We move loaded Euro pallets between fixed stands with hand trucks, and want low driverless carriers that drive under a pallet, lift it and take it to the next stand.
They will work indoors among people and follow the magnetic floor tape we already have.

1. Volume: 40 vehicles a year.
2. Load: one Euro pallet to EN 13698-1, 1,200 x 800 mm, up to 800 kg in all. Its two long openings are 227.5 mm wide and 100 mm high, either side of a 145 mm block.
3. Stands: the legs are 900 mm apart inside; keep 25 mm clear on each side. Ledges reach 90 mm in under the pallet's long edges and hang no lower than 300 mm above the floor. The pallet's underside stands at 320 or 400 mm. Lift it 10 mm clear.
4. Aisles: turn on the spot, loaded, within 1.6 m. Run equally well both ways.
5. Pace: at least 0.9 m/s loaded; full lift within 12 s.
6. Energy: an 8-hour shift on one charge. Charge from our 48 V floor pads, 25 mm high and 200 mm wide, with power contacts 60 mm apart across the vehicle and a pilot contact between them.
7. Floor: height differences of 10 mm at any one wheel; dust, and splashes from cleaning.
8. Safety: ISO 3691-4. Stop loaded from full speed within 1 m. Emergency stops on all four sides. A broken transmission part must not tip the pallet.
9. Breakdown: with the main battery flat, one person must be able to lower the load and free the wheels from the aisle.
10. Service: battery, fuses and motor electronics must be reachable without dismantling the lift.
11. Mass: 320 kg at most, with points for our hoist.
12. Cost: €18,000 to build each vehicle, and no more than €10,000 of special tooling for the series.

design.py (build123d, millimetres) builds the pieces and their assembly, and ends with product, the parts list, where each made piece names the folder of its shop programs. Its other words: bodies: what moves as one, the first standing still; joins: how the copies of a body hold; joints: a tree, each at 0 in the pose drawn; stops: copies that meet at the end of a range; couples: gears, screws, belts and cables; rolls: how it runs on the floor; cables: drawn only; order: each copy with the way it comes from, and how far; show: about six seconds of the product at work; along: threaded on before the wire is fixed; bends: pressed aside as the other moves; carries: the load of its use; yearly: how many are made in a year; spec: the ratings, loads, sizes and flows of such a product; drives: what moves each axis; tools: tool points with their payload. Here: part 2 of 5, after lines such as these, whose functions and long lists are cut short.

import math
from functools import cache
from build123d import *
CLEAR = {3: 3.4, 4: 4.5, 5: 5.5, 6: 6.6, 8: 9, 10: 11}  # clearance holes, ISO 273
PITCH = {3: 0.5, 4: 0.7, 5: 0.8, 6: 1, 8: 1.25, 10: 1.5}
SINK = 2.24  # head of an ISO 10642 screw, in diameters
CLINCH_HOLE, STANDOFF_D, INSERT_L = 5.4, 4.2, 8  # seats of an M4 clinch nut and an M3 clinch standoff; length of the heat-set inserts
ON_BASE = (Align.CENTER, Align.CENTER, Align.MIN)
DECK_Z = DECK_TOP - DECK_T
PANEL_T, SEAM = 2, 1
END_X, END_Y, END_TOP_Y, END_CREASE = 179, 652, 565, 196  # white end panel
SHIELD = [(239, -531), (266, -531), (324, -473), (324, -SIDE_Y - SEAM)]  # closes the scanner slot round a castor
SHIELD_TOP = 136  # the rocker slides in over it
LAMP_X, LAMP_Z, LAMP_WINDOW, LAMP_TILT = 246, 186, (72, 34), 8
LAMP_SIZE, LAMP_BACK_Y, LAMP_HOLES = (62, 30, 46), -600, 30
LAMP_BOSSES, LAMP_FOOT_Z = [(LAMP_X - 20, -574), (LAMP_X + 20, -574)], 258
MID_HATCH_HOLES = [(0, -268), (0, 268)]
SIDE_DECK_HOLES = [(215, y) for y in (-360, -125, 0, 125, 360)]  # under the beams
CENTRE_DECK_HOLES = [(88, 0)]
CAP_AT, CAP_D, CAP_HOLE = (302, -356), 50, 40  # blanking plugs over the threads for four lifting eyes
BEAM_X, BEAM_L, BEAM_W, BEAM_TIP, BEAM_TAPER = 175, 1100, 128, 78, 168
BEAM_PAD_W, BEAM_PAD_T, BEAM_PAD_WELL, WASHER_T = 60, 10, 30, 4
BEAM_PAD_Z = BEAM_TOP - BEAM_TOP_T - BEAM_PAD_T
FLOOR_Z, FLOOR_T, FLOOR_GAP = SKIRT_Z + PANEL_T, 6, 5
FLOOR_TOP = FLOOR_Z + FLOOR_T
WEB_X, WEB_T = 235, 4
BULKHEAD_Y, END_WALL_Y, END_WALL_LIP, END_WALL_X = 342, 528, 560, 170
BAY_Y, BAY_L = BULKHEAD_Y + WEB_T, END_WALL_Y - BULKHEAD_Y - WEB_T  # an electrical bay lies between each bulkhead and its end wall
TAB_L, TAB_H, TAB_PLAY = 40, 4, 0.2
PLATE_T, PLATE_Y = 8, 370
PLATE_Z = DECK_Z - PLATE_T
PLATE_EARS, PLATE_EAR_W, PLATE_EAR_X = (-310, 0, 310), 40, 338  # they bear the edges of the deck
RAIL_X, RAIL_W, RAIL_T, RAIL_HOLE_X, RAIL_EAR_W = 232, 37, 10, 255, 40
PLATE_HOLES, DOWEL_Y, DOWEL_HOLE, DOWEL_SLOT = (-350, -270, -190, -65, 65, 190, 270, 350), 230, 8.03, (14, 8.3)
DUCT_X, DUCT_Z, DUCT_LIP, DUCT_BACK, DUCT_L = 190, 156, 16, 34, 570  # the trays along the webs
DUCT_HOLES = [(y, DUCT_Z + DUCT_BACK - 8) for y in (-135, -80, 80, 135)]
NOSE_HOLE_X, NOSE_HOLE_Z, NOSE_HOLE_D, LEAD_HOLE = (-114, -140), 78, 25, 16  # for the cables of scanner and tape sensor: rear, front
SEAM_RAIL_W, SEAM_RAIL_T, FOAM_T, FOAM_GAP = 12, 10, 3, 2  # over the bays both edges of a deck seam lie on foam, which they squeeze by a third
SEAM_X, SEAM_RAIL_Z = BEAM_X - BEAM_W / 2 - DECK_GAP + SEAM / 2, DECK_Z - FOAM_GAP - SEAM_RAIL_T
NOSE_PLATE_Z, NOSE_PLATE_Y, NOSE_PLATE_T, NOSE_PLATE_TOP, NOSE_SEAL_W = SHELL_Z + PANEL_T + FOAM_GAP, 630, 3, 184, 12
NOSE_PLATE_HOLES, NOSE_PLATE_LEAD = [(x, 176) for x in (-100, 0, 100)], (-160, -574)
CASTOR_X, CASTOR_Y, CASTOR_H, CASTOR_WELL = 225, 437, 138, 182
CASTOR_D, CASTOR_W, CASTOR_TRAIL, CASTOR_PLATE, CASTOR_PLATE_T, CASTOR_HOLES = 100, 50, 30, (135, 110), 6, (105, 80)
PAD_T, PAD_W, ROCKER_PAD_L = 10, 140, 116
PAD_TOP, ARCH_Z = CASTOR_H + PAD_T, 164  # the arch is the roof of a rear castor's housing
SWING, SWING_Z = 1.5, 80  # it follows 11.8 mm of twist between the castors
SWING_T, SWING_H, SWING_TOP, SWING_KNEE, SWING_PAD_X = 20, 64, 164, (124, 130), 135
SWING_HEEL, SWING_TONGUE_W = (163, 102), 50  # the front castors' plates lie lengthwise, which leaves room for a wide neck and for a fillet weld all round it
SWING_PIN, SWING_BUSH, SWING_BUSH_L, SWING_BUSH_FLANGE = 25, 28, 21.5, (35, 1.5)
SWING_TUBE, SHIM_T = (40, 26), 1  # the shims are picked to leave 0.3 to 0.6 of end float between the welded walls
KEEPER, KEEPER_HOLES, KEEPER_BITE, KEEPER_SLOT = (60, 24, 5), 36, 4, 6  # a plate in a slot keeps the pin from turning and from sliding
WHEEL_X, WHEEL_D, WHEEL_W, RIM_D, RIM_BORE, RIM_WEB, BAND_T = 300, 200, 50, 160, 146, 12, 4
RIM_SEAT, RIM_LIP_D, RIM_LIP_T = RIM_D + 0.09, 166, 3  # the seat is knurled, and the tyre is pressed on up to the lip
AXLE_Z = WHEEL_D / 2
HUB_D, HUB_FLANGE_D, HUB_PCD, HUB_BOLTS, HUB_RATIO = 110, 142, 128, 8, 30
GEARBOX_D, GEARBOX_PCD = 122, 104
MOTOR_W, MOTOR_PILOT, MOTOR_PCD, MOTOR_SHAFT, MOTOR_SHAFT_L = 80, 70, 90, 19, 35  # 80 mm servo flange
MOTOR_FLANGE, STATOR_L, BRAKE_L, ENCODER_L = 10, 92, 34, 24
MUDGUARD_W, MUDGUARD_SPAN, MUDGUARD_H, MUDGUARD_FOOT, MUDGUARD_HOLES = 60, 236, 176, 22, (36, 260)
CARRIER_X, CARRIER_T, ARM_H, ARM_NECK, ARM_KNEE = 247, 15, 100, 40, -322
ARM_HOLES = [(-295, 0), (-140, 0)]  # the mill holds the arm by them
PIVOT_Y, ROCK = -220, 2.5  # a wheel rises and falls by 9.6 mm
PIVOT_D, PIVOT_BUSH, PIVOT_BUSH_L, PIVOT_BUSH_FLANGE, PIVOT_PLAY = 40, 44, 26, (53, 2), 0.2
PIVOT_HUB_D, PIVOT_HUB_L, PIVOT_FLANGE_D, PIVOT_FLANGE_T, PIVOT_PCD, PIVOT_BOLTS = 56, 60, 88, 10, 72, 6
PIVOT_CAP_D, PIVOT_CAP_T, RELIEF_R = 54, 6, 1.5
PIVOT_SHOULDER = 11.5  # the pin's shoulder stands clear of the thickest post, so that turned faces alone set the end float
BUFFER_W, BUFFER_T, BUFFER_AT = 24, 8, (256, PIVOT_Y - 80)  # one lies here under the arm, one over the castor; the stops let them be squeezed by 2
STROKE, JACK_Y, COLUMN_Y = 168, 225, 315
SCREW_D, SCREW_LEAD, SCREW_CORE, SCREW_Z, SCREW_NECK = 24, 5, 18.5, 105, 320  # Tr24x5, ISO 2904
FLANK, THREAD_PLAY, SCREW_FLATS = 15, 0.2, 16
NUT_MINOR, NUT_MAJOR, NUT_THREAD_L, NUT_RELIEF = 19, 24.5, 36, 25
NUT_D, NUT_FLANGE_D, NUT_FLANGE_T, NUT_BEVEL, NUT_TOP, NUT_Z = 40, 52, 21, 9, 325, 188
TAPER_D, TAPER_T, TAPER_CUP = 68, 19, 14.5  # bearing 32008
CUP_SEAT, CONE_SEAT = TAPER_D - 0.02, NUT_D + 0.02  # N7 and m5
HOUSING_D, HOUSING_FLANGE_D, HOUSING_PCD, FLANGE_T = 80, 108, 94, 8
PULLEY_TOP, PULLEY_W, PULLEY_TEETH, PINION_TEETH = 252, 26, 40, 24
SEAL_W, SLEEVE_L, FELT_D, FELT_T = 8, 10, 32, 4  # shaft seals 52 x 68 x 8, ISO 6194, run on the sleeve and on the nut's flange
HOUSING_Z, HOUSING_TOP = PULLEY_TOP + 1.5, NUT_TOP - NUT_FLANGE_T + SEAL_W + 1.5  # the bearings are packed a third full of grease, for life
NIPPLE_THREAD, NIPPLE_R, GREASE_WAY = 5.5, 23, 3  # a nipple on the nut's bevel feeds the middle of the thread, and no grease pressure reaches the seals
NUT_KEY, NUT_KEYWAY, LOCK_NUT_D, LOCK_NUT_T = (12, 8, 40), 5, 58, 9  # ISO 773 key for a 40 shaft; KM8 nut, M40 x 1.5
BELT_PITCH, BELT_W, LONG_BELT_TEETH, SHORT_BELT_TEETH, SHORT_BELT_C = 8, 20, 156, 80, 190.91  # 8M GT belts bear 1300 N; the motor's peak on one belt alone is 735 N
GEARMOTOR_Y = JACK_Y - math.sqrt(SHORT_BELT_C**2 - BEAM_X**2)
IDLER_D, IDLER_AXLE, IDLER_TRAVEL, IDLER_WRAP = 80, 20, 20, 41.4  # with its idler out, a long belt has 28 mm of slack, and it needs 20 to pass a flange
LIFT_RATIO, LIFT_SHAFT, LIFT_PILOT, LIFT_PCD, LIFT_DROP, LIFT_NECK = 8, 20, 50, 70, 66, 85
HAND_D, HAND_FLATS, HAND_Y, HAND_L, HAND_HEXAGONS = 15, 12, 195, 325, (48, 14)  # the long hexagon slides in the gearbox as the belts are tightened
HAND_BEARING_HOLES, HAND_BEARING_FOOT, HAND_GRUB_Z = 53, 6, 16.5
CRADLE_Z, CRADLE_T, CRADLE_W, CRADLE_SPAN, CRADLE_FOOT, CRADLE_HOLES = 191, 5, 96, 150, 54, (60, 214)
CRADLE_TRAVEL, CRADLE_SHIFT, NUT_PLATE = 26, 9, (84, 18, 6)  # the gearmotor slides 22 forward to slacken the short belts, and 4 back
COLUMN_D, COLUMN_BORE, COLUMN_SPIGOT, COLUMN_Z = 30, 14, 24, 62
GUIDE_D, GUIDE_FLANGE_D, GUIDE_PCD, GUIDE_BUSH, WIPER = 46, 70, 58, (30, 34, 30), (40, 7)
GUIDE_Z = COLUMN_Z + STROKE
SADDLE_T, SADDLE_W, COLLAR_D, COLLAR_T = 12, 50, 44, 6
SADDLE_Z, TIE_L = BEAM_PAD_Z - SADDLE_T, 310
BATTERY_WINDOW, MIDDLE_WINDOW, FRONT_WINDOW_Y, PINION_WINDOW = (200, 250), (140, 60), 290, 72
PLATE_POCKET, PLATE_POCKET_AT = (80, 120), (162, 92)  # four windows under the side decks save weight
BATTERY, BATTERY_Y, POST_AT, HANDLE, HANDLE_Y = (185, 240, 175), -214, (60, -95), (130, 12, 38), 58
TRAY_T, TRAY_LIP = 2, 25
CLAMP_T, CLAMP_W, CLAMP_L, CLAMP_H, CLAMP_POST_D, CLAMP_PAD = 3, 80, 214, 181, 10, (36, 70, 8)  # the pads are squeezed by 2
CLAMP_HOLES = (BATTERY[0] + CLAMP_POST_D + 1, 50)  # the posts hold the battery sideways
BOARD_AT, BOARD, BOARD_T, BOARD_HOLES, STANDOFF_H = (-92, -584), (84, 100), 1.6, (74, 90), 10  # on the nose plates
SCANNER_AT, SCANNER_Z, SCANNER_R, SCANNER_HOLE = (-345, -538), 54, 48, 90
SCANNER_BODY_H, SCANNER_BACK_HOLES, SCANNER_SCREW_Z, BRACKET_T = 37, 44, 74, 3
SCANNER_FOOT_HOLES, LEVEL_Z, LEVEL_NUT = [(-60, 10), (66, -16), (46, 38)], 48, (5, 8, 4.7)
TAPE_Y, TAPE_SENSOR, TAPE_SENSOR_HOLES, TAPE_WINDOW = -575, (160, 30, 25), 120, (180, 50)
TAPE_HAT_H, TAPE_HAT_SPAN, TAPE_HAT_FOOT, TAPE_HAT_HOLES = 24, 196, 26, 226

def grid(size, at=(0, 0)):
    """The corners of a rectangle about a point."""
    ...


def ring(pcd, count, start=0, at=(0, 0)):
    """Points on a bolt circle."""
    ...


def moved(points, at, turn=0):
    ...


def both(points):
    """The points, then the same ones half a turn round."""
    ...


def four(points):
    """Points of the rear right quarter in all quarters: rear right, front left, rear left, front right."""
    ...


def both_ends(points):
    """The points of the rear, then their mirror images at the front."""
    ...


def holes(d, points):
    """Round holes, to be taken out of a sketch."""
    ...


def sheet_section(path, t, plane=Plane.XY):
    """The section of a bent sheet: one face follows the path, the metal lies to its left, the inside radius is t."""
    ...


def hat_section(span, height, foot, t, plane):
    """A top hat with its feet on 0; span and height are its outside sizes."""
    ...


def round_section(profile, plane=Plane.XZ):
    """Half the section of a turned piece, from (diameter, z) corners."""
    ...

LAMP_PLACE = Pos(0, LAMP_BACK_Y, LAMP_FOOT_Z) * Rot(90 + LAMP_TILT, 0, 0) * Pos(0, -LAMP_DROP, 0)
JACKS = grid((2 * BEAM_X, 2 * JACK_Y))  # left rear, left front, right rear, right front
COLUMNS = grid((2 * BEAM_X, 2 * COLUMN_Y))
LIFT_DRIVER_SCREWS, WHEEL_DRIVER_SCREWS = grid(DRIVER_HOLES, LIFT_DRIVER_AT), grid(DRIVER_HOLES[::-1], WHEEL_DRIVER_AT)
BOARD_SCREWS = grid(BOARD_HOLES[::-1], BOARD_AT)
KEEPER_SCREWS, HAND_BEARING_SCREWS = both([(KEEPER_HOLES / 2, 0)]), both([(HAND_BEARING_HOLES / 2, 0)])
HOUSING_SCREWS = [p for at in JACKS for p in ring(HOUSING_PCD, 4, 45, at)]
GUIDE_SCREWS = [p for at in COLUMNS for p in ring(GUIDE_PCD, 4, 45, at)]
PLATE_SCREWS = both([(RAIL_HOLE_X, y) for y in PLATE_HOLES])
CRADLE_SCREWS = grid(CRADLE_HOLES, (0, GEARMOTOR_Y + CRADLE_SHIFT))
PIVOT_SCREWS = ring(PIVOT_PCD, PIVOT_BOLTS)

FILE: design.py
def make_corner_shield():
    with BuildPart() as shield:
        extrude(sheet_section(SHIELD, PANEL_T), amount=SHIELD_TOP - FLOOR_TOP, dir=(0, 0, 1))
    return shield.part


def make_top_rail():
    """Its ears are tapped M10 for DIN 580 eye bolts, by which the vehicle is hoisted."""
    with BuildPart() as rail:
        with BuildSketch():
            with Locations((RAIL_X + RAIL_W / 2 - RAIL_HOLE_X, 0)):
                Rectangle(RAIL_W, 2 * PLATE_Y)
            with Locations(*both_ends([((RAIL_X + CAP_AT[0] + RAIL_EAR_W / 2) / 2 - RAIL_HOLE_X, CAP_AT[1])])):
                RectangleRounded(CAP_AT[0] + RAIL_EAR_W / 2 - RAIL_X, RAIL_EAR_W, 6)
            add(holes(10, both_ends([(CAP_AT[0] - RAIL_HOLE_X, CAP_AT[1])])), mode=Mode.SUBTRACT)
            add(holes(8, [(0, y) for y in PLATE_HOLES]), mode=Mode.SUBTRACT)
            add(holes(7.98, [(0, DOWEL_Y)]), mode=Mode.SUBTRACT)
        extrude(amount=RAIL_T)
    return rail.part


# ---------------------------------------------------------------- Drive module
# Carrier, gearbox, rim and motor are drawn along z, the axle, from the carrier's inner face; the pieces of the pivot from the web's.

GEARBOX_FACE, HUB_SEAT = CARRIER_T, WHEEL_X - CARRIER_X - RIM_WEB / 2
WHEEL_IN = WHEEL_X - CARRIER_X - WHEEL_W / 2
CARRIER_HEAD = (GEARBOX_D / 2 + 10, GEARBOX_D / 2 + 1)  # half its length and height round the gearbox
PIVOT_HUB_IN, PIVOT_SEAT = PIVOT_SHOULDER + PIVOT_PLAY + PIVOT_BUSH_FLANGE[1], CARRIER_X + CARRIER_T - WEB_X
PIVOT_HUB_OUT = PIVOT_HUB_IN + PIVOT_HUB_L
PIVOT_END = PIVOT_HUB_OUT + PIVOT_BUSH_FLANGE[1] + PIVOT_PLAY
PIN_D, PIN_RELIEF = PIVOT_D - 0.08, PIVOT_D - 1.6  # f7 once it is chromed


def make_carrier():
    """The rocker's arm: the wheel at the origin, the pivot behind it, and a neck that rises over the castor. Both faces are alike, so it serves either side."""
    (x, y), arm, seat = CARRIER_HEAD, ARM_H / 2, PAD_TOP - AXLE_Z
    heel, tail = ROCKER_PAD_L / 2 + 12 - CASTOR_Y, 8 - ROCKER_PAD_L / 2 - CASTOR_Y
    with BuildPart() as carrier:
        with BuildSketch() as plan:
            Polygon((x, -y), (x, y), (-x, y), (-x - 20, arm), (PIVOT_Y - arm, arm), (heel + 30, seat + ARM_NECK), (-CASTOR_Y, seat + ARM_NECK), (tail, seat + 16), (tail, seat), (heel, seat),
                    (ARM_KNEE, -arm), (-x - 20, -arm), (-x, -y), align=None)
            fillet(plan.vertices().filter_by(lambda v: v.X > tail + 1), 10)
            Circle(MOTOR_PILOT / 2, mode=Mode.SUBTRACT)
            add(holes(CLEAR[8], ring(GEARBOX_PCD, 4)), mode=Mode.SUBTRACT)
            add(holes(5, ring(MOTOR_PCD, 4, 45)), mode=Mode.SUBTRACT)
            add(holes(PIVOT_HUB_D, [(PIVOT_Y, 0)]), mode=Mode.SUBTRACT)
            add(holes(8, moved(PIVOT_SCREWS, (PIVOT_Y, 0))), mode=Mode.SUBTRACT)
            add(holes(CLEAR[6], ARM_HOLES), mode=Mode.SUBTRACT)
        extrude(amount=CARRIER_T)
        chamfer(carrier.edges().filter_by(GeomType.CIRCLE).filter_by(lambda e: e.radius > PIVOT_D / 2), 0.5)
    return carrier.part


def make_rocker_pad():
    with BuildPart() as pad:
        with BuildSketch():
            RectangleRounded(PAD_W, ROCKER_PAD_L, 12)
            add(holes(10, grid(CASTOR_HOLES)), mode=Mode.SUBTRACT)
        extrude(amount=PAD_T)
    return pad.part


def make_pivot_hub():
    d, flange = PIVOT_HUB_D - 0.04, PIVOT_SEAT + PIVOT_FLANGE_T
    with BuildPart() as hub:
        revolve(round_section([(PIVOT_BUSH + 4, PIVOT_HUB_IN), (d - 2, PIVOT_HUB_IN), (d, PIVOT_HUB_IN + 1), (d, PIVOT_SEAT), (PIVOT_FLANGE_D, PIVOT_SEAT), (PIVOT_FLANGE_D, flange), (PIVOT_HUB_D, flange),
                               (PIVOT_HUB_D, PIVOT_HUB_OUT - 1), (PIVOT_HUB_D - 2, PIVOT_HUB_OUT), (PIVOT_BUSH + 4, PIVOT_HUB_OUT), (PIVOT_BUSH, PIVOT_HUB_OUT - 2), (PIVOT_BUSH, PIVOT_HUB_IN + 2)]), Axis.Z)
        with Locations(*[(x, y, flange) for x, y in PIVOT_SCREWS]):
            Hole(CLEAR[8] / 2, PIVOT_FLANGE_T)
    return hub.part


def tap_hole(d, depth):
    """A blind tapped hole, mouth on z = 0: the thread at its major diameter, then the tap drill and its point."""
    core, drilled = round(d - PITCH[d], 1), depth + 3 * PITCH[d]
    with BuildPart() as hole:
        revolve(round_section([(0, 0), (d, 0), (d, -depth), (core, -depth), (core, -drilled), (0, -drilled - core / 2 / math.tan(math.radians(70)))]), Axis.Z)
    return hole.part


def make_pivot_pin():
    with BuildPart() as pin:
        revolve(round_section([(0, -PIVOT_FLANGE_T), (PIVOT_FLANGE_D, -PIVOT_FLANGE_T), (PIVOT_FLANGE_D, 0), (PIVOT_CAP_D, 0), (PIVOT_CAP_D, PIVOT_SHOULDER - 0.5),
                               (PIVOT_CAP_D - 1, PIVOT_SHOULDER), (PIN_D, PIVOT_SHOULDER), (PIN_D, PIVOT_END - 1), (PIN_D - 2, PIVOT_END), (0, PIVOT_END)]), Axis.Z)
        with Locations((0, 0, PIVOT_SHOULDER + RELIEF_R)):  # a rounded relief for the grinding wheel
            Torus(PIN_RELIEF / 2 + RELIEF_R, RELIEF_R, mode=Mode.SUBTRACT)
        with Locations((0, 0, PIVOT_END)):
            add(tap_hole(10, 18), mode=Mode.SUBTRACT)
        with Locations(*PIVOT_SCREWS):
            Hole(CLEAR[8] / 2, PIVOT_FLANGE_T)
    return pin.part


def tube(outer, inner, length):
    with BuildPart() as piece:
        Cylinder(outer / 2, length, align=ON_BASE)
        Hole(inner / 2)
    return piece.part


def make_pivot_cap():
    return tube(PIVOT_CAP_D, CLEAR[10], PIVOT_CAP_T)


def make_buffer():
    with BuildPart() as buffer:
        with BuildSketch():
            RectangleRounded(BUFFER_W, BUFFER_W, 3)
        extrude(amount=BUFFER_T)
    return buffer.part


def make_mudguard():
    with BuildPart() as guard:
        extrude(hat_section(MUDGUARD_SPAN, MUDGUARD_H, MUDGUARD_FOOT, PANEL_T, Plane.YZ), amount=MUDGUARD_W / 2, both=True)
        with GridLocations(*MUDGUARD_HOLES, 2, 2):
            Hole(CLEAR[5] / 2)
    return guard.part


def make_rim():
    lip, out, face = WHEEL_IN + WHEEL_W, WHEEL_IN + WHEEL_W + RIM_LIP_T, HUB_SEAT + RIM_WEB
    with BuildPart() as rim:
        revolve(round_section([(RIM_BORE, WHEEL_IN), (RIM_D - 1, WHEEL_IN), (RIM_SEAT, WHEEL_IN + 2), (RIM_SEAT, lip), (RIM_LIP_D, lip), (RIM_LIP_D, out), (RIM_BORE, out),
                               (RIM_BORE, face), (HUB_D, face), (HUB_D, HUB_SEAT + 1), (HUB_D + 2, HUB_SEAT), (RIM_BORE, HUB_SEAT)]), Axis.Z)
        with Locations(*[(x, y, face) for x, y in ring(HUB_PCD, HUB_BOLTS)]):
            Hole(CLEAR[6] / 2, RIM_WEB)
    return rim.part


# ---------------------------------------------------------------- Front axle
# Tube and pin are drawn along z, from the middle of the axle toward the front.

SWING_TUBE_END = BAY_L / 2 - PIVOT_PLAY - SHIM_T - SWING_BUSH_FLANGE[1]
SWING_PIN_D, SWING_PIN_ENDS = SWING_PIN - 0.07, (-BAY_L / 2 - WEB_T - 3, BAY_L / 2 + WEB_T + 12)  # f7 once it is chromed
KEEPER_AT = BAY_L / 2 + WEB_T + KEEPER[2] / 2


def make_swing_axle():
    """It passes under the hand drive and rises at each end to lie on a castor's pad."""
    (knee_x, knee_z), (heel_x, heel_z), tail = SWING_KNEE, SWING_HEEL, CASTOR_X + ROCKER_PAD_L / 2 - 8
    half = [(SWING_H / 2, SWING_Z - SWING_H / 2), (heel_x, heel_z), (heel_x, PAD_TOP), (tail, PAD_TOP), (tail, PAD_TOP + 6), (WEB_X + 15, SWING_TOP), (knee_x + 2, SWING_TOP), (knee_x, knee_z),
            (SWING_H / 2, SWING_Z + SWING_H / 2)]
    with BuildPart() as axle:
        with BuildSketch(Plane.XZ) as side:
            Polygon(*half, *[(-x, z) for x, z in half[::-1]], align=None)
            fillet(side.vertices().filter_by(lambda v: v.Y < CASTOR_H or v.Y > SWING_TOP - 1), 10)
            add(holes(SWING_TUBE[0] + TAB_PLAY, [(0, SWING_Z)]), mode=Mode.SUBTRACT)
        extrude(amount=SWING_T / 2, both=True)
    return axle.part


def make_castor_pad():
    """The notch in its tongue straddles the axle's neck."""
    half = [(SWING_PAD_X - CASTOR_X, -SWING_TONGUE_W / 2), (-ROCKER_PAD_L / 2, -PAD_W / 2), (ROCKER_PAD_L / 2, -PAD_W / 2)]
    with BuildPart() as pad:
        with BuildSketch() as plan:
            Polygon(*half, *[(x, -y) for x, y in half[::-1]], align=None)
            fillet(plan.vertices(), 12)
            with Locations((SWING_HEEL[0] - CASTOR_X, 0)):
                Rectangle(PAD_W, SWING_T + 1, align=(Align.MAX, Align.CENTER), mode=Mode.SUBTRACT)
            add(holes(10, grid(CASTOR_HOLES[::-1])), mode=Mode.SUBTRACT)
        extrude(amount=PAD_T)
    return pad.part


def make_axle_tube():
    (outer, bore), end = SWING_TUBE, SWING_TUBE_END
    half = [(outer, end), (SWING_BUSH + 3, end), (SWING_BUSH, end - 1.5), (SWING_BUSH, end - SWING_BUSH_L), (bore, end - SWING_BUSH_L)]
    with BuildPart() as hub:
        revolve(round_section([*half, *[(d, -z) for d, z in half[::-1]]]), Axis.Z)
    return hub.part


def make_axle_pin():
    d, (tail, head) = SWING_PIN_D, SWING_PIN_ENDS
    with BuildPart() as pin:
        revolve(round_section([(0, tail), (d - 2, tail), (d, tail + 2), (d, head - 1), (d - 2, head), (0, head)]), Axis.Z)
        with Locations((0, 0, head)):  # for a puller
            add(tap_hole(6, 12), mode=Mode.SUBTRACT)
        with Locations((0, SWING_PIN / 2, KEEPER_AT)):
            Box(SWING_PIN, 2 * (KEEPER_BITE + TAB_PLAY), KEEPER_SLOT, mode=Mode.SUBTRACT)
    return pin.part


def make_pin_keeper():
    with BuildPart() as keeper:
        with BuildSketch():
            RectangleRounded(*KEEPER[:2], 3)
            add(holes(CLEAR[5], KEEPER_SCREWS), mode=Mode.SUBTRACT)
        extrude(amount=KEEPER[2])
    return keeper.part


# ---------------------------------------------------------------- Lift


def make_jack_plate():
    with BuildPart() as plate:
        with BuildSketch():
            RectangleRounded(2 * (RAIL_X + RAIL_W), 2 * PLATE_Y, 8)
            with Locations(*[(0, y) for y in PLATE_EARS]):
                RectangleRounded(2 * PLATE_EAR_X, PLATE_EAR_W, 8)
            with Locations((0, BATTERY_Y)):  # the battery and its clamp lift out through this window
                RectangleRounded(*BATTERY_WINDOW, 8, mode=Mode.SUBTRACT)
                RectangleRounded(CLAMP_L + 3, CLAMP_W + 8, 6, mode=Mode.SUBTRACT)
            RectangleRounded(*MIDDLE_WINDOW, 20, mode=Mode.SUBTRACT)
            with Locations(*four([PLATE_POCKET_AT])):
                RectangleRounded(*PLATE_POCKET, 15, mode=Mode.SUBTRACT)
            with Locations((0, PLATE_Y)):
                RectangleRounded(BATTERY_WINDOW[0], 2 * (PLATE_Y - FRONT_WINDOW_Y), 8, mode=Mode.SUBTRACT)
            with Locations(*both([(0, PLATE_Y)])):  # both ends are cut back from the bays and the seam rails
                Rectangle(2 * SEAM_X + SEAM_RAIL_W + 4, 2 * (PLATE_Y - BULKHEAD_Y + 4), mode=Mode.SUBTRACT)
            with Locations((0, GEARMOTOR_Y + CRADLE_SHIFT)):  # pinions and short belts come off through this slot
                SlotCenterToCenter(CRADLE_TRAVEL, PINION_WINDOW, rotation=90, mode=Mode.SUBTRACT)
            add(holes(12, MID_HATCH_HOLES[1:]), mode=Mode.SUBTRACT)
            add(holes(HOUSING_D + 0.2, JACKS), mode=Mode.SUBTRACT)
            add(holes(GUIDE_D + 0.2, COLUMNS), mode=Mode.SUBTRACT)
            add(holes(DOWEL_HOLE, [(RAIL_HOLE_X, DOWEL_Y)]), mode=Mode.SUBTRACT)
            with Locations((-RAIL_HOLE_X, -DOWEL_Y)):  # the second dowel stands in a slot that points at the first
                SlotOverall(*DOWEL_SLOT, rotation=math.degrees(math.atan2(DOWEL_Y, RAIL_HOLE_X)), mode=Mode.SUBTRACT)
            with Locations(*IDLERS):  # slots to tighten the long belts
                SlotCenterToCenter(IDLER_TRAVEL, CLEAR[10], mode=Mode.SUBTRACT)
            add(holes(6, HOUSING_SCREWS), mode=Mode.SUBTRACT)
            add(holes(5, GUIDE_SCREWS), mode=Mode.SUBTRACT)
            add(holes(4, both(SIDE_DECK_HOLES + CENTRE_DECK_HOLES)), mode=Mode.SUBTRACT)
        extrude(amount=PLATE_T)
        for d, points in ((8, PLATE_SCREWS), (6, CRADLE_SCREWS)):
            with Locations(*[(x, y, PLATE_T) for x, y in points]):
                CounterSinkHole(CLEAR[d] / 2, SINK * d / 2, counter_sink_angle=90)
    return plate.part


SLEEVE_TOP, NUT_SEAT = PULLEY_TOP + SLEEVE_L, NUT_TOP - NUT_FLANGE_T
CUP_LOW, CUP_HIGH, HOUSING_WAIST = SLEEVE_TOP + TAPER_T, NUT_SEAT - TAPER_T, TAPER_D - 8
NIPPLE_SEAT = Pos(NIPPLE_R, 0, NUT_TOP - NUT_BEVEL + NUT_FLANGE_D / 2 - NIPPLE_R) * Rot(0, 45, 0)
GREASE_WAY_L = 22


def make_jack_housing():
    flange = DECK_Z + FLANGE_T
    with BuildPart() as housing:
        revolve(round_section([(TAPER_D + 1, HOUSING_Z), (HOUSING_D - 2, HOUSING_Z), (HOUSING_D, HOUSING_Z + 1), (HOUSING_D, DECK_Z), (HOUSING_FLANGE_D, DECK_Z), (HOUSING_FLANGE_D, flange),
                               (HOUSING_D, flange), (HOUSING_D, HOUSING_TOP - 1), (HOUSING_D - 2, HOUSING_TOP), (TAPER_D + 1, HOUSING_TOP), (CUP_SEAT, HOUSING_TOP - 0.5), (CUP_SEAT, CUP_HIGH),
                               (HOUSING_WAIST, CUP_HIGH), (HOUSING_WAIST, CUP_LOW), (CUP_SEAT, CUP_LOW), (CUP_SEAT, HOUSING_Z + 0.5)]), Axis.Z)
        with Locations(*[(x, y, flange) for x, y in ring(HOUSING_PCD, 4, 45)]):
            Hole(CLEAR[6] / 2, FLANGE_T)
    return housing.part


def make_seal_sleeve():
    """The lower seal runs on it, and it passes the lock nut's preload on to the bearing."""
    with BuildPart() as sleeve:
        revolve(round_section([(NUT_D + 0.05, 0), (NUT_FLANGE_D, 0), (NUT_FLANGE_D, SLEEVE_L - 1.5), (NUT_FLANGE_D - 1.5, SLEEVE_L), (NUT_D + 0.05, SLEEVE_L)]), Axis.Z)
    return sleeve.part


def thread_turn(d_mouth, d_root):
    """One turn of the groove of a Tr24x5 thread, from z = 0 at +x; half the play widens it."""
    width = lambda d: (SCREW_LEAD + THREAD_PLAY) / 4 + math.copysign(1, d_mouth - d_root) * (d - SCREW_D + SCREW_LEAD / 2) / 2 * math.tan(math.radians(FLANK))
    with BuildPart() as turn:
        with BuildLine() as path:
            Helix(SCREW_LEAD, SCREW_LEAD, (d_mouth + d_root) / 4)
        with BuildSketch(Plane.XZ):
            Polygon((d_mouth / 2, -width(d_mouth)), (d_mouth / 2, width(d_mouth)), (d_root / 2, width(d_root)), (d_root / 2, -width(d_root)), align=None)
        sweep(path=path.line, is_frenet=True)
    return turn.part


SCREW_RELIEF, SCREW_TOP = SCREW_NECK + 6, BEAM_PAD_Z - 1
FELT_Z = NUT_TOP - FELT_T
NUT_THREAD_Z = FELT_Z - NUT_THREAD_L
LOCK_Z, KEY_Z = PULLEY_TOP - 2 * PULLEY_W, PULLEY_TOP - PULLEY_W + 2

def make_lift_screw():
    with BuildPart() as screw:
        revolve(round_section([(0, SCREW_Z), (SCREW_CORE - 0.5, SCREW_Z), (SCREW_D, SCREW_Z + 3), (SCREW_D, SCREW_NECK), (0, SCREW_NECK)]), Axis.Z)
        with Locations(*[Pos(0, 0, z) for z in range(SCREW_Z - SCREW_LEAD, SCREW_NECK + SCREW_LEAD, SCREW_LEAD)]):
            add(thread_turn(SCREW_D + 0.4, SCREW_CORE), mode=Mode.SUBTRACT)
        revolve(round_section([(0, SCREW_NECK), (SCREW_CORE - 0.5, SCREW_NECK), (SCREW_CORE - 0.5, SCREW_RELIEF), (SCREW_D, SCREW_RELIEF), (SCREW_D, SCREW_TOP - 1), (SCREW_D - 2, SCREW_TOP),
                               (0, SCREW_TOP)]), Axis.Z)
        with Locations((SCREW_FLATS, 0, SADDLE_Z), (-SCREW_FLATS, 0, SADDLE_Z)):  # the flats keep it from turning
            Box(SCREW_FLATS, SCREW_D + 2, SADDLE_T, align=ON_BASE, mode=Mode.SUBTRACT)
        with Locations((0, 0, SCREW_TOP)):
            add(tap_hole(8, 13), mode=Mode.SUBTRACT)
        with Locations(Pos(0, 0, SCREW_Z) * Rot(180, 0, 0)):  # for the eye of a height sensor's wire
            add(tap_hole(4, 12), mode=Mode.SUBTRACT)
    return screw.part


def make_lift_nut():
    with BuildPart() as nut:
        revolve(round_section([(NUT_RELIEF, NUT_Z), (NUT_D - 2, NUT_Z), (NUT_D, NUT_Z + 1), (NUT_D, LOCK_Z + 1), (NUT_D - 2.4, LOCK_Z + 1), (NUT_D - 2.4, LOCK_Z + 5),
                               (NUT_D - 0.03, LOCK_Z + 5), (NUT_D - 0.03, SLEEVE_TOP), (CONE_SEAT, SLEEVE_TOP + 1), (CONE_SEAT, NUT_SEAT), (NUT_FLANGE_D - 1.5, NUT_SEAT),
                               (NUT_FLANGE_D, NUT_SEAT + 1.5), (NUT_FLANGE_D, NUT_TOP - NUT_BEVEL), (NUT_FLANGE_D - 2 * NUT_BEVEL, NUT_TOP), (FELT_D, NUT_TOP), (FELT_D, FELT_Z), (NUT_MINOR, FELT_Z),
                               (NUT_MINOR, NUT_THREAD_Z), (NUT_RELIEF, NUT_THREAD_Z)]), Axis.Z)
        with Locations(*[Pos(0, 0, z + SCREW_LEAD / 2) for z in range(SCREW_Z, NUT_TOP, SCREW_LEAD) if z > NUT_THREAD_Z - 2 * SCREW_LEAD]):
            add(thread_turn(NUT_MINOR - 0.4, NUT_MAJOR), mode=Mode.SUBTRACT)
        with BuildSketch(Plane.YZ.offset(NUT_D / 2 - NUT_KEYWAY)):
            with Locations((0, KEY_Z)):
                SlotOverall(NUT_KEY[2], NUT_KEY[0], rotation=90)
        extrude(amount=NUT_KEYWAY + 1, mode=Mode.SUBTRACT)
        with Locations(NIPPLE_SEAT):
            add(tap_hole(6, NIPPLE_THREAD + 2), mode=Mode.SUBTRACT)
            Hole(GREASE_WAY / 2, GREASE_WAY_L)
    return nut.part


def make_pulley_spacer():
    with BuildPart() as spacer:
        add(tube(NUT_FLANGE_D + 2, NUT_D + 0.05, PULLEY_W))
        with Locations((NUT_D / 2, 0, 0)):
            Box(2 * (NUT_KEY[1] - NUT_KEYWAY + 0.3), NUT_KEY[0] + 0.1, PULLEY_W, align=ON_BASE, mode=Mode.SUBTRACT)
    return spacer.part


def make_column_guide():
    flange, lip = DECK_Z + FLANGE_T, SADDLE_Z - WIPER[1] - 0.5
    with BuildPart() as guide:
        revolve(round_section([(GUIDE_BUSH[1] + 1, GUIDE_Z), (GUIDE_D - 2, GUIDE_Z), (GUIDE_D, GUIDE_Z + 1), (GUIDE_D, DECK_Z), (GUIDE_FLANGE_D, DECK_Z), (GUIDE_FLANGE_D, flange),
                               (GUIDE_D + 2, flange), (GUIDE_D + 2, SADDLE_Z), (WIPER[0] + 1, SADDLE_Z), (WIPER[0], SADDLE_Z - 0.5), (WIPER[0], lip), (GUIDE_BUSH[1], lip),
                               (GUIDE_BUSH[1], GUIDE_Z + 0.5)]), Axis.Z)
        with Locations(*[(x, y, flange) for x, y in ring(GUIDE_PCD, 4, 45)]):
            Hole(CLEAR[5] / 2, FLANGE_T)
    return guide.part


def make_column():
    d, spigot = COLUMN_D - 0.04, COLUMN_SPIGOT - 0.04
    with BuildPart() as column:
        revolve(round_section([(COLUMN_BORE, COLUMN_Z), (d - 2, COLUMN_Z), (d, COLUMN_Z + 2), (d, SADDLE_Z), (spigot, SADDLE_Z), (spigot, SCREW_TOP - 1), (spigot - 2, SCREW_TOP),
                               (COLUMN_BORE, SCREW_TOP)]), Axis.Z)
    return column.part


def make_stop_collar():
    with BuildPart() as collar:
        revolve(round_section([(CLEAR[10], -COLLAR_T), (COLLAR_D, -COLLAR_T), (COLLAR_D, 0), (COLUMN_BORE - 0.2, 0), (COLUMN_BORE - 0.2, 2.5), (COLUMN_BORE - 1.2, 3), (CLEAR[10], 3)]), Axis.Z)
    return collar.part


def make_saddle():
    """Joins the top of a screw, at the origin, to the top of its column."""
    with BuildSketch() as socket:
        Circle(SCREW_D / 2 + 0.2)
        Rectangle(SCREW_FLATS + 0.3, 2 * SCREW_D, mode=Mode.INTERSECT)
    with BuildPart() as saddle:
        with BuildSketch():
            SlotCenterPoint((0, (COLUMN_Y - JACK_Y) / 2), (0, 0), SADDLE_W)
            add(socket.sketch, mode=Mode.SUBTRACT)
            add(holes(COLUMN_SPIGOT, [(0, COLUMN_Y - JACK_Y)]), mode=Mode.SUBTRACT)
        extrude(amount=SADDLE_T)
    return saddle.part


def make_beam_pad():
    """It lies on a saddle: a well for the saddle's screw at the origin, and a thread for the tie rod."""
    with BuildPart() as pad:
        with BuildSketch():
            SlotCenterPoint((0, (COLUMN_Y - JACK_Y) / 2), (0, 0), BEAM_PAD_W)
            Circle(BEAM_PAD_WELL / 2, mode=Mode.SUBTRACT)
            add(holes(10, [(0, COLUMN_Y - JACK_Y)]), mode=Mode.SUBTRACT)
        extrude(amount=BEAM_PAD_T)
    return pad.part


def make_gearmotor_cradle():
    depth = PLATE_Z - CRADLE_Z
    with BuildPart() as cradle:
        extrude(hat_section(CRADLE_SPAN, depth, CRADLE_FOOT, CRADLE_T, Plane.YZ), amount=CRADLE_W / 2, both=True)
        with BuildSketch():
            Circle(LIFT_PILOT / 2 + 0.1)
            add(holes(CLEAR[6], ring(LIFT_PCD, 4, 45)))
            with GridLocations(*CRADLE_HOLES, 2, 2):  # slots to tighten the short belts
                SlotCenterToCenter(CRADLE_TRAVEL, CLEAR[6], rotation=90)
        extrude(amount=depth, mode=Mode.SUBTRACT)
    return cradle.part


def make_nut_plate():
    """It lies under a foot of the cradle, so that the belts are tightened from above."""
    with BuildPart() as plate:
        with BuildSketch():
            RectangleRounded(*NUT_PLATE[:2], 3)
            add(holes(6, both([(CRADLE_HOLES[0] / 2, 0)])), mode=Mode.SUBTRACT)
        extrude(amount=NUT_PLATE[2])
    return plate.part


def make_idler_spacer():
    """It sets the left idler down to the lower belt."""
    return tube(IDLER_AXLE + 10, CLEAR[10], PULLEY_W)


HAND_SHAFT = HAND_D - 0.04


def make_hand_drive():
    with BuildPart() as shaft:
        Cylinder(HAND_SHAFT / 2, HAND_L, align=ON_BASE)
        chamfer(shaft.edges().filter_by(GeomType.CIRCLE), 2)
        for z, length in zip((0, HAND_L - HAND_HEXAGONS[1]), HAND_HEXAGONS):
            with BuildSketch(Plane.XY.offset(z)):
                Circle(HAND_D)
                RegularPolygon(HAND_FLATS / 2, 6, major_radius=False, mode=Mode.SUBTRACT)
            extrude(amount=length, mode=Mode.SUBTRACT)
    return shaft.part


# ---------------------------------------------------------------- Brackets and board


def make_battery_tray():
    y = BATTERY[1] / 2 + 2 * TRAY_T + 0.5
    with BuildPart() as tray:
        extrude(sheet_section([(-y, TRAY_LIP), (-y, 0), (y, 0), (y, TRAY_LIP)], TRAY_T, Plane.YZ), amount=BATTERY[0] / 2, both=True)
        with BuildSketch():
            RectangleRounded(CLAMP_HOLES[0] + 20, CLAMP_W, 5)
        extrude(amount=TRAY_T)
        with GridLocations(*CLAMP_HOLES, 2, 2):
            Hole(CLEAR[6] / 2)
    return tray.part


def make_cable_tray():
    with BuildPart() as tray:
        extrude(sheet_section([(DUCT_X, DUCT_Z + DUCT_LIP), (DUCT_X, DUCT_Z), (WEB_X, DUCT_Z), (WEB_X, DUCT_Z + DUCT_BACK)], TRAY_T, Plane.XZ), amount=DUCT_L / 2, both=True)
        with BuildSketch(Plane.YZ.offset(WEB_X)):
            add(holes(CLEAR[4], DUCT_HOLES))
            y, z = WHEEL_DRIVER_SCREWS[0]
            add(holes(7, [(-y, z), (y, z)]))  # room for the tip of a driver's screw, on either web
        extrude(amount=-TRAY_T, mode=Mode.SUBTRACT)
        with Locations(((DUCT_X + WEB_X) / 2, 0, DUCT_Z)):  # slots for cable ties
            with GridLocations(20, 90, 2, 7):
                Box(3, 8, 2 * TRAY_T, mode=Mode.SUBTRACT)
    return tray.part


def make_battery_clamp():
    with BuildPart() as clamp:
        with BuildSketch():
            RectangleRounded(CLAMP_L, CLAMP_W, 6)
            add(holes(CLEAR[6], grid(CLAMP_HOLES)), mode=Mode.SUBTRACT)
        extrude(amount=CLAMP_T)
    return clamp.part


def make_clamp_pad():
    with BuildPart() as pad:
        with BuildSketch():
            RectangleRounded(*CLAMP_PAD[:2], 5)
        extrude(amount=CLAMP_PAD[2])
    return pad.part


def make_nose_plate():
    """The roof of the scanner slot, from the end wall to the end panel's lip. It carries a lamp board."""
    wall = END_WALL_Y + WEB_T
    with BuildPart() as plate:
        extrude(sheet_section([(-NOSE_PLATE_Y, NOSE_PLATE_Z), (-wall, NOSE_PLATE_Z), (-wall, NOSE_PLATE_TOP)], NOSE_PLATE_T, Plane.YZ), amount=END_X, both=True)
        with BuildSketch(Plane.XZ.offset(wall)):
            add(holes(CLEAR[4], NOSE_PLATE_HOLES))
        extrude(amount=NOSE_PLATE_T, mode=Mode.SUBTRACT)
        with BuildSketch(Plane.XY.offset(NOSE_PLATE_Z)):
            add(holes(STANDOFF_D, BOARD_SCREWS))
            add(holes(LEAD_HOLE, [NOSE_PLATE_LEAD]))
        extrude(amount=NOSE_PLATE_T, mode=Mode.SUBTRACT)
    return plate.part


def make_nose_seal():
    return make_block(2 * END_X, NOSE_SEAL_W, FOAM_T)


SCANNER_BACK, TAPE_LEAD_X = SCANNER_R - 4, 25


def make_scanner_bracket():
    (left, left_y), (right, right_y), (back, back_y) = SCANNER_FOOT_HOLES
    half, rim = 34, 9
    with BuildPart() as bracket:
        extrude(sheet_section([(0, 0), (SCANNER_BACK + BRACKET_T, 0), (SCANNER_BACK + BRACKET_T, 38)], BRACKET_T, Plane.YZ), amount=half, both=True)
        with BuildSketch():
            Polygon((left - rim, left_y + 6), (left - rim, left_y - rim), (0, right_y - rim), (right + rim, right_y - rim), (right + rim, right_y + 6), (back + rim, right_y + 6), (back + rim, back_y + 6),
                    (back - rim, back_y + 6), (back - rim, back_y - 2), (-half, back_y - 2), (left + rim, left_y + 6), align=None)
            with Locations(*[(x, y + rim / 2) for x, y in SCANNER_FOOT_HOLES]):  # open toward the vehicle
                SlotCenterToCenter(rim, CLEAR[5], rotation=90, mode=Mode.SUBTRACT)
        extrude(amount=BRACKET_T)
        with BuildSketch(Plane.XZ.offset(-SCANNER_BACK)):
            add(holes(CLEAR[5], [(x * SCANNER_BACK_HOLES / 2, SCANNER_SCREW_Z - LEVEL_Z) for x in (-1, 1)]))
        extrude(amount=-BRACKET_T, mode=Mode.SUBTRACT)
    return bracket.part


def make_tape_sensor_bracket():
    with BuildPart() as bracket:
        extrude(hat_section(TAPE_HAT_SPAN, TAPE_HAT_H, TAPE_HAT_FOOT, BRACKET_T, Plane.XZ), amount=TAPE_SENSOR[1] / 2 + 2, both=True)
        for d, span in ((CLEAR[5], TAPE_HAT_HOLES), (CLEAR[4], TAPE_SENSOR_HOLES)):
            with GridLocations(span, 0, 2, 1):
                Hole(d / 2)
        with Locations((TAPE_LEAD_X, 0)):
            Hole(7)
    return bracket.part


def make_lamp_bracket():
    foot = (LAMP_PLACE * Pos(0, -LAMP_SIZE[1] / 2, 0)).position
    with BuildPart() as bracket:
        extrude(sheet_section([(LAMP_BOSSES[0][1] + 9, LAMP_FOOT_Z), (LAMP_BACK_Y, LAMP_FOOT_Z), (foot.Y, foot.Z)], PANEL_T, Plane.YZ), amount=28, both=True)
        with Locations(*[(x - LAMP_X, y, LAMP_FOOT_Z) for x, y in LAMP_BOSSES]):
            Hole(CLEAR[4] / 2, PANEL_T)
        with Locations(LAMP_PLACE):
            Hole(5, PANEL_T)
            with GridLocations(LAMP_HOLES, 0, 2, 1):
                Hole(CLEAR[4] / 2, PANEL_T)
    return bracket.part


def make_lamp_board():
    with BuildPart() as board:
        with BuildSketch():
            Rectangle(*BOARD)
            add(holes(3.2, grid(BOARD_HOLES)), mode=Mode.SUBTRACT)
        extrude(amount=BOARD_T)
    return board.part


# ---------------------------------------------------------------- Bought: fasteners and machine elements

SOCKET = {3: 2, 4: 2.5, 5: 3, 6: 4, 8: 5, 10: 6}  # keys of button and countersunk screws
CAP_HEAD = {3: (5.5, 2.5), 4: (7, 3), 5: (8.5, 4), 6: (10, 5), 8: (13, 6), 10: (16, 8)}  # ISO 4762: head, key
BUTTON_HEAD = {3: 5.7, 4: 7.6, 5: 9.5, 6: 10.5, 8: 14}  # ISO 7380


def make_screw(kind, d, length):
    """An ISO 4762 cap, ISO 7380 button or ISO 10642 countersunk screw; the shank points to -z."""
    if kind == "ISO4762":
        head, key, top = [(d, 0), (CAP_HEAD[d][0], 0), (CAP_HEAD[d][0], 0.9 * d), (CAP_HEAD[d][0] - 0.2 * d, d)], CAP_HEAD[d][1], d
    elif kind == "ISO7380":
        head, key, top = [(d, 0), (BUTTON_HEAD[d], 0), (BUTTON_HEAD[d], 0.1 * d), (0.8 * BUTTON_HEAD[d], 0.36 * d), (d, 0.55 * d)], SOCKET[d], 0.55 * d
    else:
        head, key, top = [(d, (1 - SINK) * d / 2), (SINK * d, 0)], SOCKET[d], 0
    with BuildPart() as screw:
        revolve(round_section([(0, -length), (0.8 * d, -length), (d, 0.1 * d - length), *head, (0, top)]), Axis.Z)
        with BuildSketch(Plane.XY.offset(top)):
            RegularPolygon(key / 2, 6, major_radius=False)
        extrude(amount=-0.4 * d, mode=Mode.SUBTRACT)
    return screw.part


def make_hex_nut(d, flats, height):
    with BuildPart() as nut:
        with BuildSketch():
            RegularPolygon(flats / 2, 6, major_radius=False)
            Circle(d / 2, mode=Mode.SUBTRACT)
        extrude(amount=height)
    return nut.part


def make_clinch_nut():
    with BuildPart() as nut:
        revolve(round_section([(4, -0.9), (CLINCH_HOLE, -0.9), (CLINCH_HOLE, 0), (7.9, 0), (7.9, 2), (4, 2)]), Axis.Z)
    return nut.part


def make_insert(d):
    with BuildPart() as insert:
        revolve(round_section([(d, 0), (d + 1, 0), (d + 1, -INSERT_L), (d, -INSERT_L)]), Axis.Z)
    return insert.part


def make_dowel():
    with BuildPart() as dowel:
        Cylinder(8 / 2, 16, align=ON_BASE)
        chamfer(dowel.edges().filter_by(GeomType.CIRCLE), 0.8)
    return dowel.part


def make_tie_rod():
    with BuildPart() as rod:
        Cylinder(10 / 2, TIE_L, align=(Align.CENTER, Align.CENTER, Align.MAX))
    return rod.part


def make_tie_nut():
    with BuildPart() as nut:
        add(make_hex_nut(10, 16, 8.4))
        revolve(round_section([(10, 8.4), (15, 8.4), (15, 10.3), (12.8, 11.4), (10, 11.4)]), Axis.Z)
    return nut.part


def make_key(width, height, length):
    """An ISO 773 form A key that stands along z, its floor on x = 0."""
    with BuildPart() as key:
        with BuildSketch(Plane.YZ):
            SlotOverall(length, width, rotation=90)
        extrude(amount=height)
    return key.part


def make_standoff(d, flats, height, stud):
    with BuildPart() as standoff:
        with BuildSketch():
            RegularPolygon(flats / 2, 6, major_radius=False, rotation=30)
        extrude(amount=height)
        Cylinder(d / 2, stud, align=(Align.CENTER, Align.CENTER, Align.MAX))
        with Locations((0, 0, height)):
            Hole(d / 2, 3 * d)
    return standoff.part


def make_clamp_post():
    with BuildPart() as post:
        revolve(round_section([(0, -TRAY_T - FLOOR_T), (6, -TRAY_T - FLOOR_T), (6, 0), (CLAMP_POST_D, 0), (CLAMP_POST_D, CLAMP_H), (6, CLAMP_H), (6, CLAMP_H - 18), (0, CLAMP_H - 18)]), Axis.Z)
        with Locations((0, 0, CLAMP_H - 28)):  # spanner flats
            with GridLocations(0, CLAMP_POST_D, 1, 2):
                Box(CLAMP_POST_D, 2, 10, mode=Mode.SUBTRACT)
    return post.part


def make_bush(bore, outer, length):
    with BuildPart() as bush:
        revolve(round_section([(bore + 0.6, 0), (outer - 0.7, 0), (outer, 1), (outer, length - 1), (outer - 0.7, length), (bore + 0.6, length), (bore, length - 0.3), (bore, 0.3)]), Axis.Z)
    return bush.part


def make_flanged_bush(bore, outer, length, rim):
    """The underside of its flange lies on z = 0."""
    flange, t = rim
    with BuildPart() as bush:
        revolve(round_section([(bore, t - length), (outer - 0.7, t - length), (outer, t + 1 - length), (outer, 0), (flange, 0), (flange, t), (bore + t, t), (bore, t / 2)]), Axis.Z)
    return bush.part


HAND_RING_D, HAND_GRUBS = 22, [Pos(0, 0, HAND_GRUB_Z) * Rot(0, 0, turn) * Rot(90, 0, 0) for turn in (-45, 45)]


def make_hand_bearing():
    with BuildPart() as housing:
        with BuildSketch():
            Circle(18)
            with Locations(*HAND_BEARING_SCREWS):
                Circle(7)
            Polygon(*both([(-7.5, -16.3), (7.5, -16.3), (HAND_BEARING_HOLES / 2 + 2.9, -6.3), (HAND_BEARING_HOLES / 2 + 2.9, 6.3)]), align=None)
            add(holes(CLEAR[5] + 0.5, HAND_BEARING_SCREWS), mode=Mode.SUBTRACT)
        extrude(amount=HAND_BEARING_FOOT)
        Cylinder(18, 13, align=ON_BASE)
        Hole(HAND_RING_D / 2 + 0.05)
    return housing.part


def make_hand_bearing_ring():
    with BuildPart() as collar:
        with Locations((0, 0, 2)):
            add(tube(HAND_RING_D, HAND_D, 18))
        with Locations(*HAND_GRUBS):
            Cylinder(4 / 2, HAND_RING_D, align=ON_BASE, mode=Mode.SUBTRACT)
    return collar.part


def make_grub_screw():
    with BuildPart() as screw:
        revolve(round_section([(0, -4), (3.1, -4), (4, -3.5), (4, 0), (0, 0)]), Axis.Z)
        with BuildSketch():
            RegularPolygon(1, 6, major_radius=False)
        extrude(amount=-1.5, mode=Mode.SUBTRACT)
    return screw.part


def make_shaft_seal():
    """Its open side, at +z, faces the grease."""
    d = NUT_FLANGE_D
    with BuildPart() as seal:
        revolve(round_section([(d + 3.5, 0), (TAPER_D - 1, 0), (TAPER_D, 0.8), (TAPER_D, SEAL_W - 0.8), (TAPER_D - 1, SEAL_W), (TAPER_D - 4, SEAL_W), (TAPER_D - 4.5, 2.2), (d + 5, 2.2), (d + 5, SEAL_W - 0.5),
                               (d + 3.5, SEAL_W - 0.5), (d, SEAL_W - 2.2), (d + 3.3, 2.2)]), Axis.Z)
    return seal.part


def make_grease_nipple():
    with BuildPart() as nipple:
        add(make_hex_nut(2.5, 7, 3))
        revolve(round_section([(2.5, -NIPPLE_THREAD), (6, -NIPPLE_THREAD), (6, 3), (4.9, 4.4), (4.9, 5.8), (6.5, 6.8), (6.5, 7.9), (3.2, 10.5), (0, 10.5), (0, 3), (2.5, 3)]), Axis.Z)
    return nipple.part


WIRE_EYE_H = 13


def make_wire_eye():
    """Its collar seats on z = 0."""
    with BuildPart() as eye:
        revolve(round_section([(0, -10), (4, -10), (4, 0), (9, 0), (9, 3), (0, 3)]), Axis.Z)
        with Locations(Pos(0, 0, WIRE_EYE_H - 5.5) * Rot(90, 0, 0)):
            Torus(4.25, 1.25)
    return eye.part


def make_wiper():
    with BuildPart() as wiper:
        revolve(round_section([(COLUMN_D + 3, 0), (WIPER[0], 0), (WIPER[0], WIPER[1] - 2), (COLUMN_D + 3, WIPER[1] - 2), (COLUMN_D + 1, WIPER[1]), (COLUMN_D, WIPER[1]), (COLUMN_D + 1, 3)]), Axis.Z)
    return wiper.part


TAPER_RACE, TAPER_ROLLERS = (56.5, 63.6), 18  # the cup's raceway at its back and at its face


def make_bearing_cup():
    with BuildPart() as cup:
        revolve(round_section([(TAPER_RACE[0], 0), (TAPER_D - 2, 0), (TAPER_D, 1), (TAPER_D, TAPER_CUP), (TAPER_RACE[1], TAPER_CUP)]), Axis.Z)
    return cup.part


def make_bearing_cone():
    with BuildPart() as cone:
        revolve(round_section([(NUT_D, 0.5), (46.5, 0.5), (46.5, 2.5), (45.4, 2.5), (50.4, 15.5), (54, 15.5), (54, TAPER_T), (NUT_D + 2, TAPER_T), (NUT_D, TAPER_T - 1)]), Axis.Z)
        with PolarLocations(26.95, TAPER_ROLLERS):
            with Locations(Pos(0, 0, 8.5) * Rot(0, 12.4, 0)):
                Cone(3.1, 3.4, 12)
    return cone.part


def make_lock_nut():
    with BuildPart() as nut:
        revolve(round_section([(NUT_D, 0), (LOCK_NUT_D, 0), (LOCK_NUT_D, LOCK_NUT_T - 2), (LOCK_NUT_D - 8, LOCK_NUT_T), (NUT_D, LOCK_NUT_T)]), Axis.Z)
        with PolarLocations(LOCK_NUT_D / 2, 4):
            Box(5, 6, 3 * LOCK_NUT_T, mode=Mode.SUBTRACT)
    return nut.part


def pitch_radius(teeth):
    return teeth * BELT_PITCH / (2 * math.pi)


BELT_LAND, BELT_TOOTH, BELT_BACK, PULLEY_FLANGE, FLANGE_RISE = 0.69, 3.4, 1.5, 1.5, 3
BELT_TURN = math.degrees(math.atan2(JACK_Y - GEARMOTOR_Y, BEAM_X))  # of the short belts
BELT_LEAN = math.asin((pitch_radius(PINION_TEETH) - pitch_radius(PULLEY_TEETH)) / SHORT_BELT_C)
# A long belt has a tooth in the middle of its outer strand, so that its two pulleys mesh alike when one is turned over
LONG_FIRST_TOOTH = JACK_Y % BELT_PITCH
# The short belt's first tooth, and the pinion's first groove, lie so that all of them mesh with the nut's pulley
FIRST_TOOTH = (SHORT_BELT_C * math.cos(BELT_LEAN) + pitch_radius(PULLEY_TEETH) * (math.pi / 2 - BELT_LEAN + math.radians(BELT_TURN)) + LONG_FIRST_TOOTH) % BELT_PITCH
FIRST_GROOVE = math.pi / 2 - BELT_LEAN + math.radians(BELT_TURN) - FIRST_TOOTH / pitch_radius(PINION_TEETH)

# An idler presses on the back of each long belt's inner strand
IDLER_R, IDLER_LEAN = IDLER_D / 2 + BELT_BACK, math.radians(IDLER_WRAP / 2)
IDLER_RUN = (JACK_Y - (pitch_radius(PULLEY_TEETH) + IDLER_R) * math.sin(IDLER_LEAN)) / math.cos(IDLER_LEAN)
IDLER_X = BEAM_X + IDLER_RUN * math.sin(IDLER_LEAN) - (pitch_radius(PULLEY_TEETH) + IDLER_R) * math.cos(IDLER_LEAN)
IDLERS = both([(IDLER_X, 0)])


def make_idler_axle():
    """The roller's lower face lies on z = 0."""
    top = PLATE_Z - PULLEY_TOP + PULLEY_W
    with BuildPart() as axle:
        revolve(round_section([(0, -2), (IDLER_AXLE + 6, -2), (IDLER_AXLE + 6, -0.1), (IDLER_AXLE, -0.1), (IDLER_AXLE, PULLEY_W + 0.1),
                               (IDLER_AXLE + 10, PULLEY_W + 0.1), (IDLER_AXLE + 10, top), (10, top), (10, top - 20), (0, top - 20)]), Axis.Z)
    return axle.part


def make_idler_roller():
    with BuildPart() as roller:
        Cylinder(IDLER_D / 2, PULLEY_W, align=ON_BASE)
        with Locations((0, 0, 0), (0, 0, PULLEY_W - PULLEY_FLANGE)):
            Cylinder(IDLER_D / 2 + FLANGE_RISE, PULLEY_FLANGE, align=ON_BASE)
        Hole(IDLER_AXLE / 2 + 0.05)
    return roller.part


def make_pulley(teeth, bore, key_width, key_rise, first):
    """An 8M pulley with no hub and a keyway toward +x. The shafts stand upright, so every pulley has two flanges."""
    tip = pitch_radius(teeth) - BELT_LAND
    groove = [(-2.9, tip), (-1.8, tip - BELT_TOOTH - 0.2), (1.8, tip - BELT_TOOTH - 0.2), (2.9, tip)]
    turn = lambda k, s: first + 2 * math.pi * k / teeth + s / tip
    with BuildPart() as pulley:
        with BuildSketch():
            Polygon(*[(r * math.cos(turn(k, s)), r * math.sin(turn(k, s))) for k in range(teeth) for s, r in groove], align=None)
        extrude(amount=PULLEY_W)
        with Locations((0, 0, 0), (0, 0, PULLEY_W - PULLEY_FLANGE)):
            Cylinder(tip + FLANGE_RISE, PULLEY_FLANGE, align=ON_BASE)
        Hole(bore / 2)
        with Locations((bore / 2, 0, 0)):
            Box(2 * key_rise, key_width, PULLEY_W, align=ON_BASE, mode=Mode.SUBTRACT)
    return pulley.part


def make_nut_pulley():
    return make_pulley(PULLEY_TEETH, NUT_D, NUT_KEY[0], NUT_KEY[1] - NUT_KEYWAY + 0.3, -LONG_FIRST_TOOTH / pitch_radius(PULLEY_TEETH))


def belt(teeth, start, facing, stretches, first):
    """An 8M belt. Its pitch line runs clockwise from start, where its back faces at that angle, through stretches of (length, radius): 0 is straight, a negative one bends it backward."""
    def at(s, rise):
        """The point s along the pitch line, and rise outside it."""
        (x, y), turn = start, facing
        for length, r in stretches:
            step = min(s, length)
            after = turn - step / r if r else turn
            x += r * (math.cos(after) - math.cos(turn)) if r else step * math.sin(turn)
            y += r * (math.sin(after) - math.sin(turn)) if r else -step * math.cos(turn)
            s, turn = s - step, after
        return x + rise * math.cos(turn), y + rise * math.sin(turn)

    starts = [sum(length for length, _ in stretches[:k]) for k in range(len(stretches))]
    tooth = [(-2.6, -BELT_LAND), (-1.5, -BELT_LAND - BELT_TOOTH), (1.5, -BELT_LAND - BELT_TOOTH), (2.6, -BELT_LAND)]
    with BuildPart() as loop:
        with BuildSketch(Plane.XY.offset(-BELT_W / 2)):
            with BuildLine():
                for s, end, (length, r) in zip(starts, [*starts[1:], 0], stretches):
                    if r:
                        ThreePointArc(at(s, BELT_BACK), at(s + length / 2, BELT_BACK), at(end, BELT_BACK))
                    else:
                        Line(at(s, BELT_BACK), at(end, BELT_BACK))
            make_face()
            Polygon(*[at((first + k * BELT_PITCH + s) % (teeth * BELT_PITCH), rise) for k in range(teeth) for s, rise in tooth][::-1], align=None, mode=Mode.SUBTRACT)
        extrude(amount=BELT_W)
    return loop.part


def make_short_belt():
    """Round the pinion at the origin and a nut's pulley on +x."""
    r1, r2, run, facing = pitch_radius(PINION_TEETH), pitch_radius(PULLEY_TEETH), SHORT_BELT_C * math.cos(BELT_LEAN), math.pi / 2 - BELT_LEAN
    stretches = [(run, 0), (r2 * (math.pi - 2 * BELT_LEAN), r2), (run, 0), (r1 * (math.pi + 2 * BELT_LEAN), r1)]
    return belt(SHORT_BELT_TEETH, (r1 * math.cos(facing), r1 * math.sin(facing)), facing, stretches, FIRST_TOOTH)


def make_long_belt():
    """Round the two pulleys of one beam, on the y axis, and behind the idler."""
    r = pitch_radius(PULLEY_TEETH)
    wrap = (r * (math.pi + IDLER_LEAN), r)
    return belt(LONG_BELT_TEETH, (r, JACK_Y), 0, [(2 * JACK_Y, 0), wrap, (IDLER_RUN, 0), (2 * IDLER_R * IDLER_LEAN, -IDLER_R), (IDLER_RUN, 0), wrap], LONG_FIRST_TOOTH)


# ---------------------------------------------------------------- Bought: motors, gearboxes, wheels
# The servo motor's flange lies on z = 0, its shaft points to +z and its sockets to +y.

BRAKE_Z, ENCODER_Z = -STATOR_L - BRAKE_L, -STATOR_L - BRAKE_L - ENCODER_L
POWER_SOCKET_Z, SIGNAL_SOCKET_Z, SOCKET_H = 18 - STATOR_L, ENCODER_Z + 12, 14
ROTOR_D, ROTOR_TAIL, SHAFT_KEY = 44, 12, (6, 2.5, 25)  # key: width, rise over the shaft, length


def motor_section(z):
    with BuildSketch(Plane.XY.offset(z)) as section:
        Rectangle(MOTOR_W, MOTOR_W)
        chamfer(section.vertices(), 25)
    return section.sketch


def make_motor_stator():
    with BuildPart() as stator:
        with BuildSketch():
            RectangleRounded(MOTOR_W, MOTOR_W, 8)
            add(holes(CLEAR[5], ring(MOTOR_PCD, 4, 45)), mode=Mode.SUBTRACT)
        extrude(amount=-MOTOR_FLANGE)
        extrude(motor_section(-MOTOR_FLANGE), amount=MOTOR_FLANGE - STATOR_L)
        Cylinder(MOTOR_PILOT / 2 - 0.02, 3, align=ON_BASE)
        with Locations((0, MOTOR_W / 2, POWER_SOCKET_Z)):
            Box(24, 2 * SOCKET_H, 24)
        revolve(round_section([(0, 3), (MOTOR_SHAFT + 0.1, 3), (MOTOR_SHAFT + 0.1, -16), (ROTOR_D + 1, -16), (ROTOR_D + 1, 10 - STATOR_L), (ROTOR_TAIL + 0.1, 10 - STATOR_L),
                               (ROTOR_TAIL + 0.1, -STATOR_L), (0, -STATOR_L)]), Axis.Z, mode=Mode.SUBTRACT)
    return stator.part


def make_motor_brake():
    with BuildPart() as brake:
        extrude(motor_section(BRAKE_Z), amount=BRAKE_L)
        Hole(ROTOR_TAIL / 2 + 0.1)
    return brake.part


def make_motor_encoder():
    """Its block has a socket on each side: one for the driver, one for the safety controller."""
    with BuildPart() as encoder:
        with Locations((0, 0, ENCODER_Z)):
            Cylinder(MOTOR_W / 2 - 4, ENCODER_L, align=ON_BASE)
        fillet(encoder.edges().sort_by(Axis.Z)[0], 4)
        with Locations((0, MOTOR_W / 2 - 4, SIGNAL_SOCKET_Z)):
            Box(20, 2 * SOCKET_H + 8, 16)
        with Locations((0, 0, BRAKE_Z)):
            Hole(ROTOR_TAIL / 2 + 0.1, 14)
    return encoder.part


def make_motor_rotor():
    with BuildPart() as rotor:
        revolve(round_section([(0, MOTOR_SHAFT_L), (MOTOR_SHAFT - 2, MOTOR_SHAFT_L), (MOTOR_SHAFT, MOTOR_SHAFT_L - 1), (MOTOR_SHAFT, -16.1), (ROTOR_D, -16.1), (ROTOR_D, 10.1 - STATOR_L),
                               (ROTOR_TAIL, 10.1 - STATOR_L), (ROTOR_TAIL, BRAKE_Z - 12), (0, BRAKE_Z - 12)]), Axis.Z)
        with Locations((MOTOR_SHAFT / 2, 0, MOTOR_SHAFT_L - 2 - SHAFT_KEY[2] / 2)):
            Box(2 * SHAFT_KEY[1], SHAFT_KEY[0], SHAFT_KEY[2])
    return rotor.part


INPUT_D, SPINDLE_D, SPINDLE_END, HUB_END = 30, 90, WHEEL_IN + 40, WHEEL_IN + WHEEL_W - 2
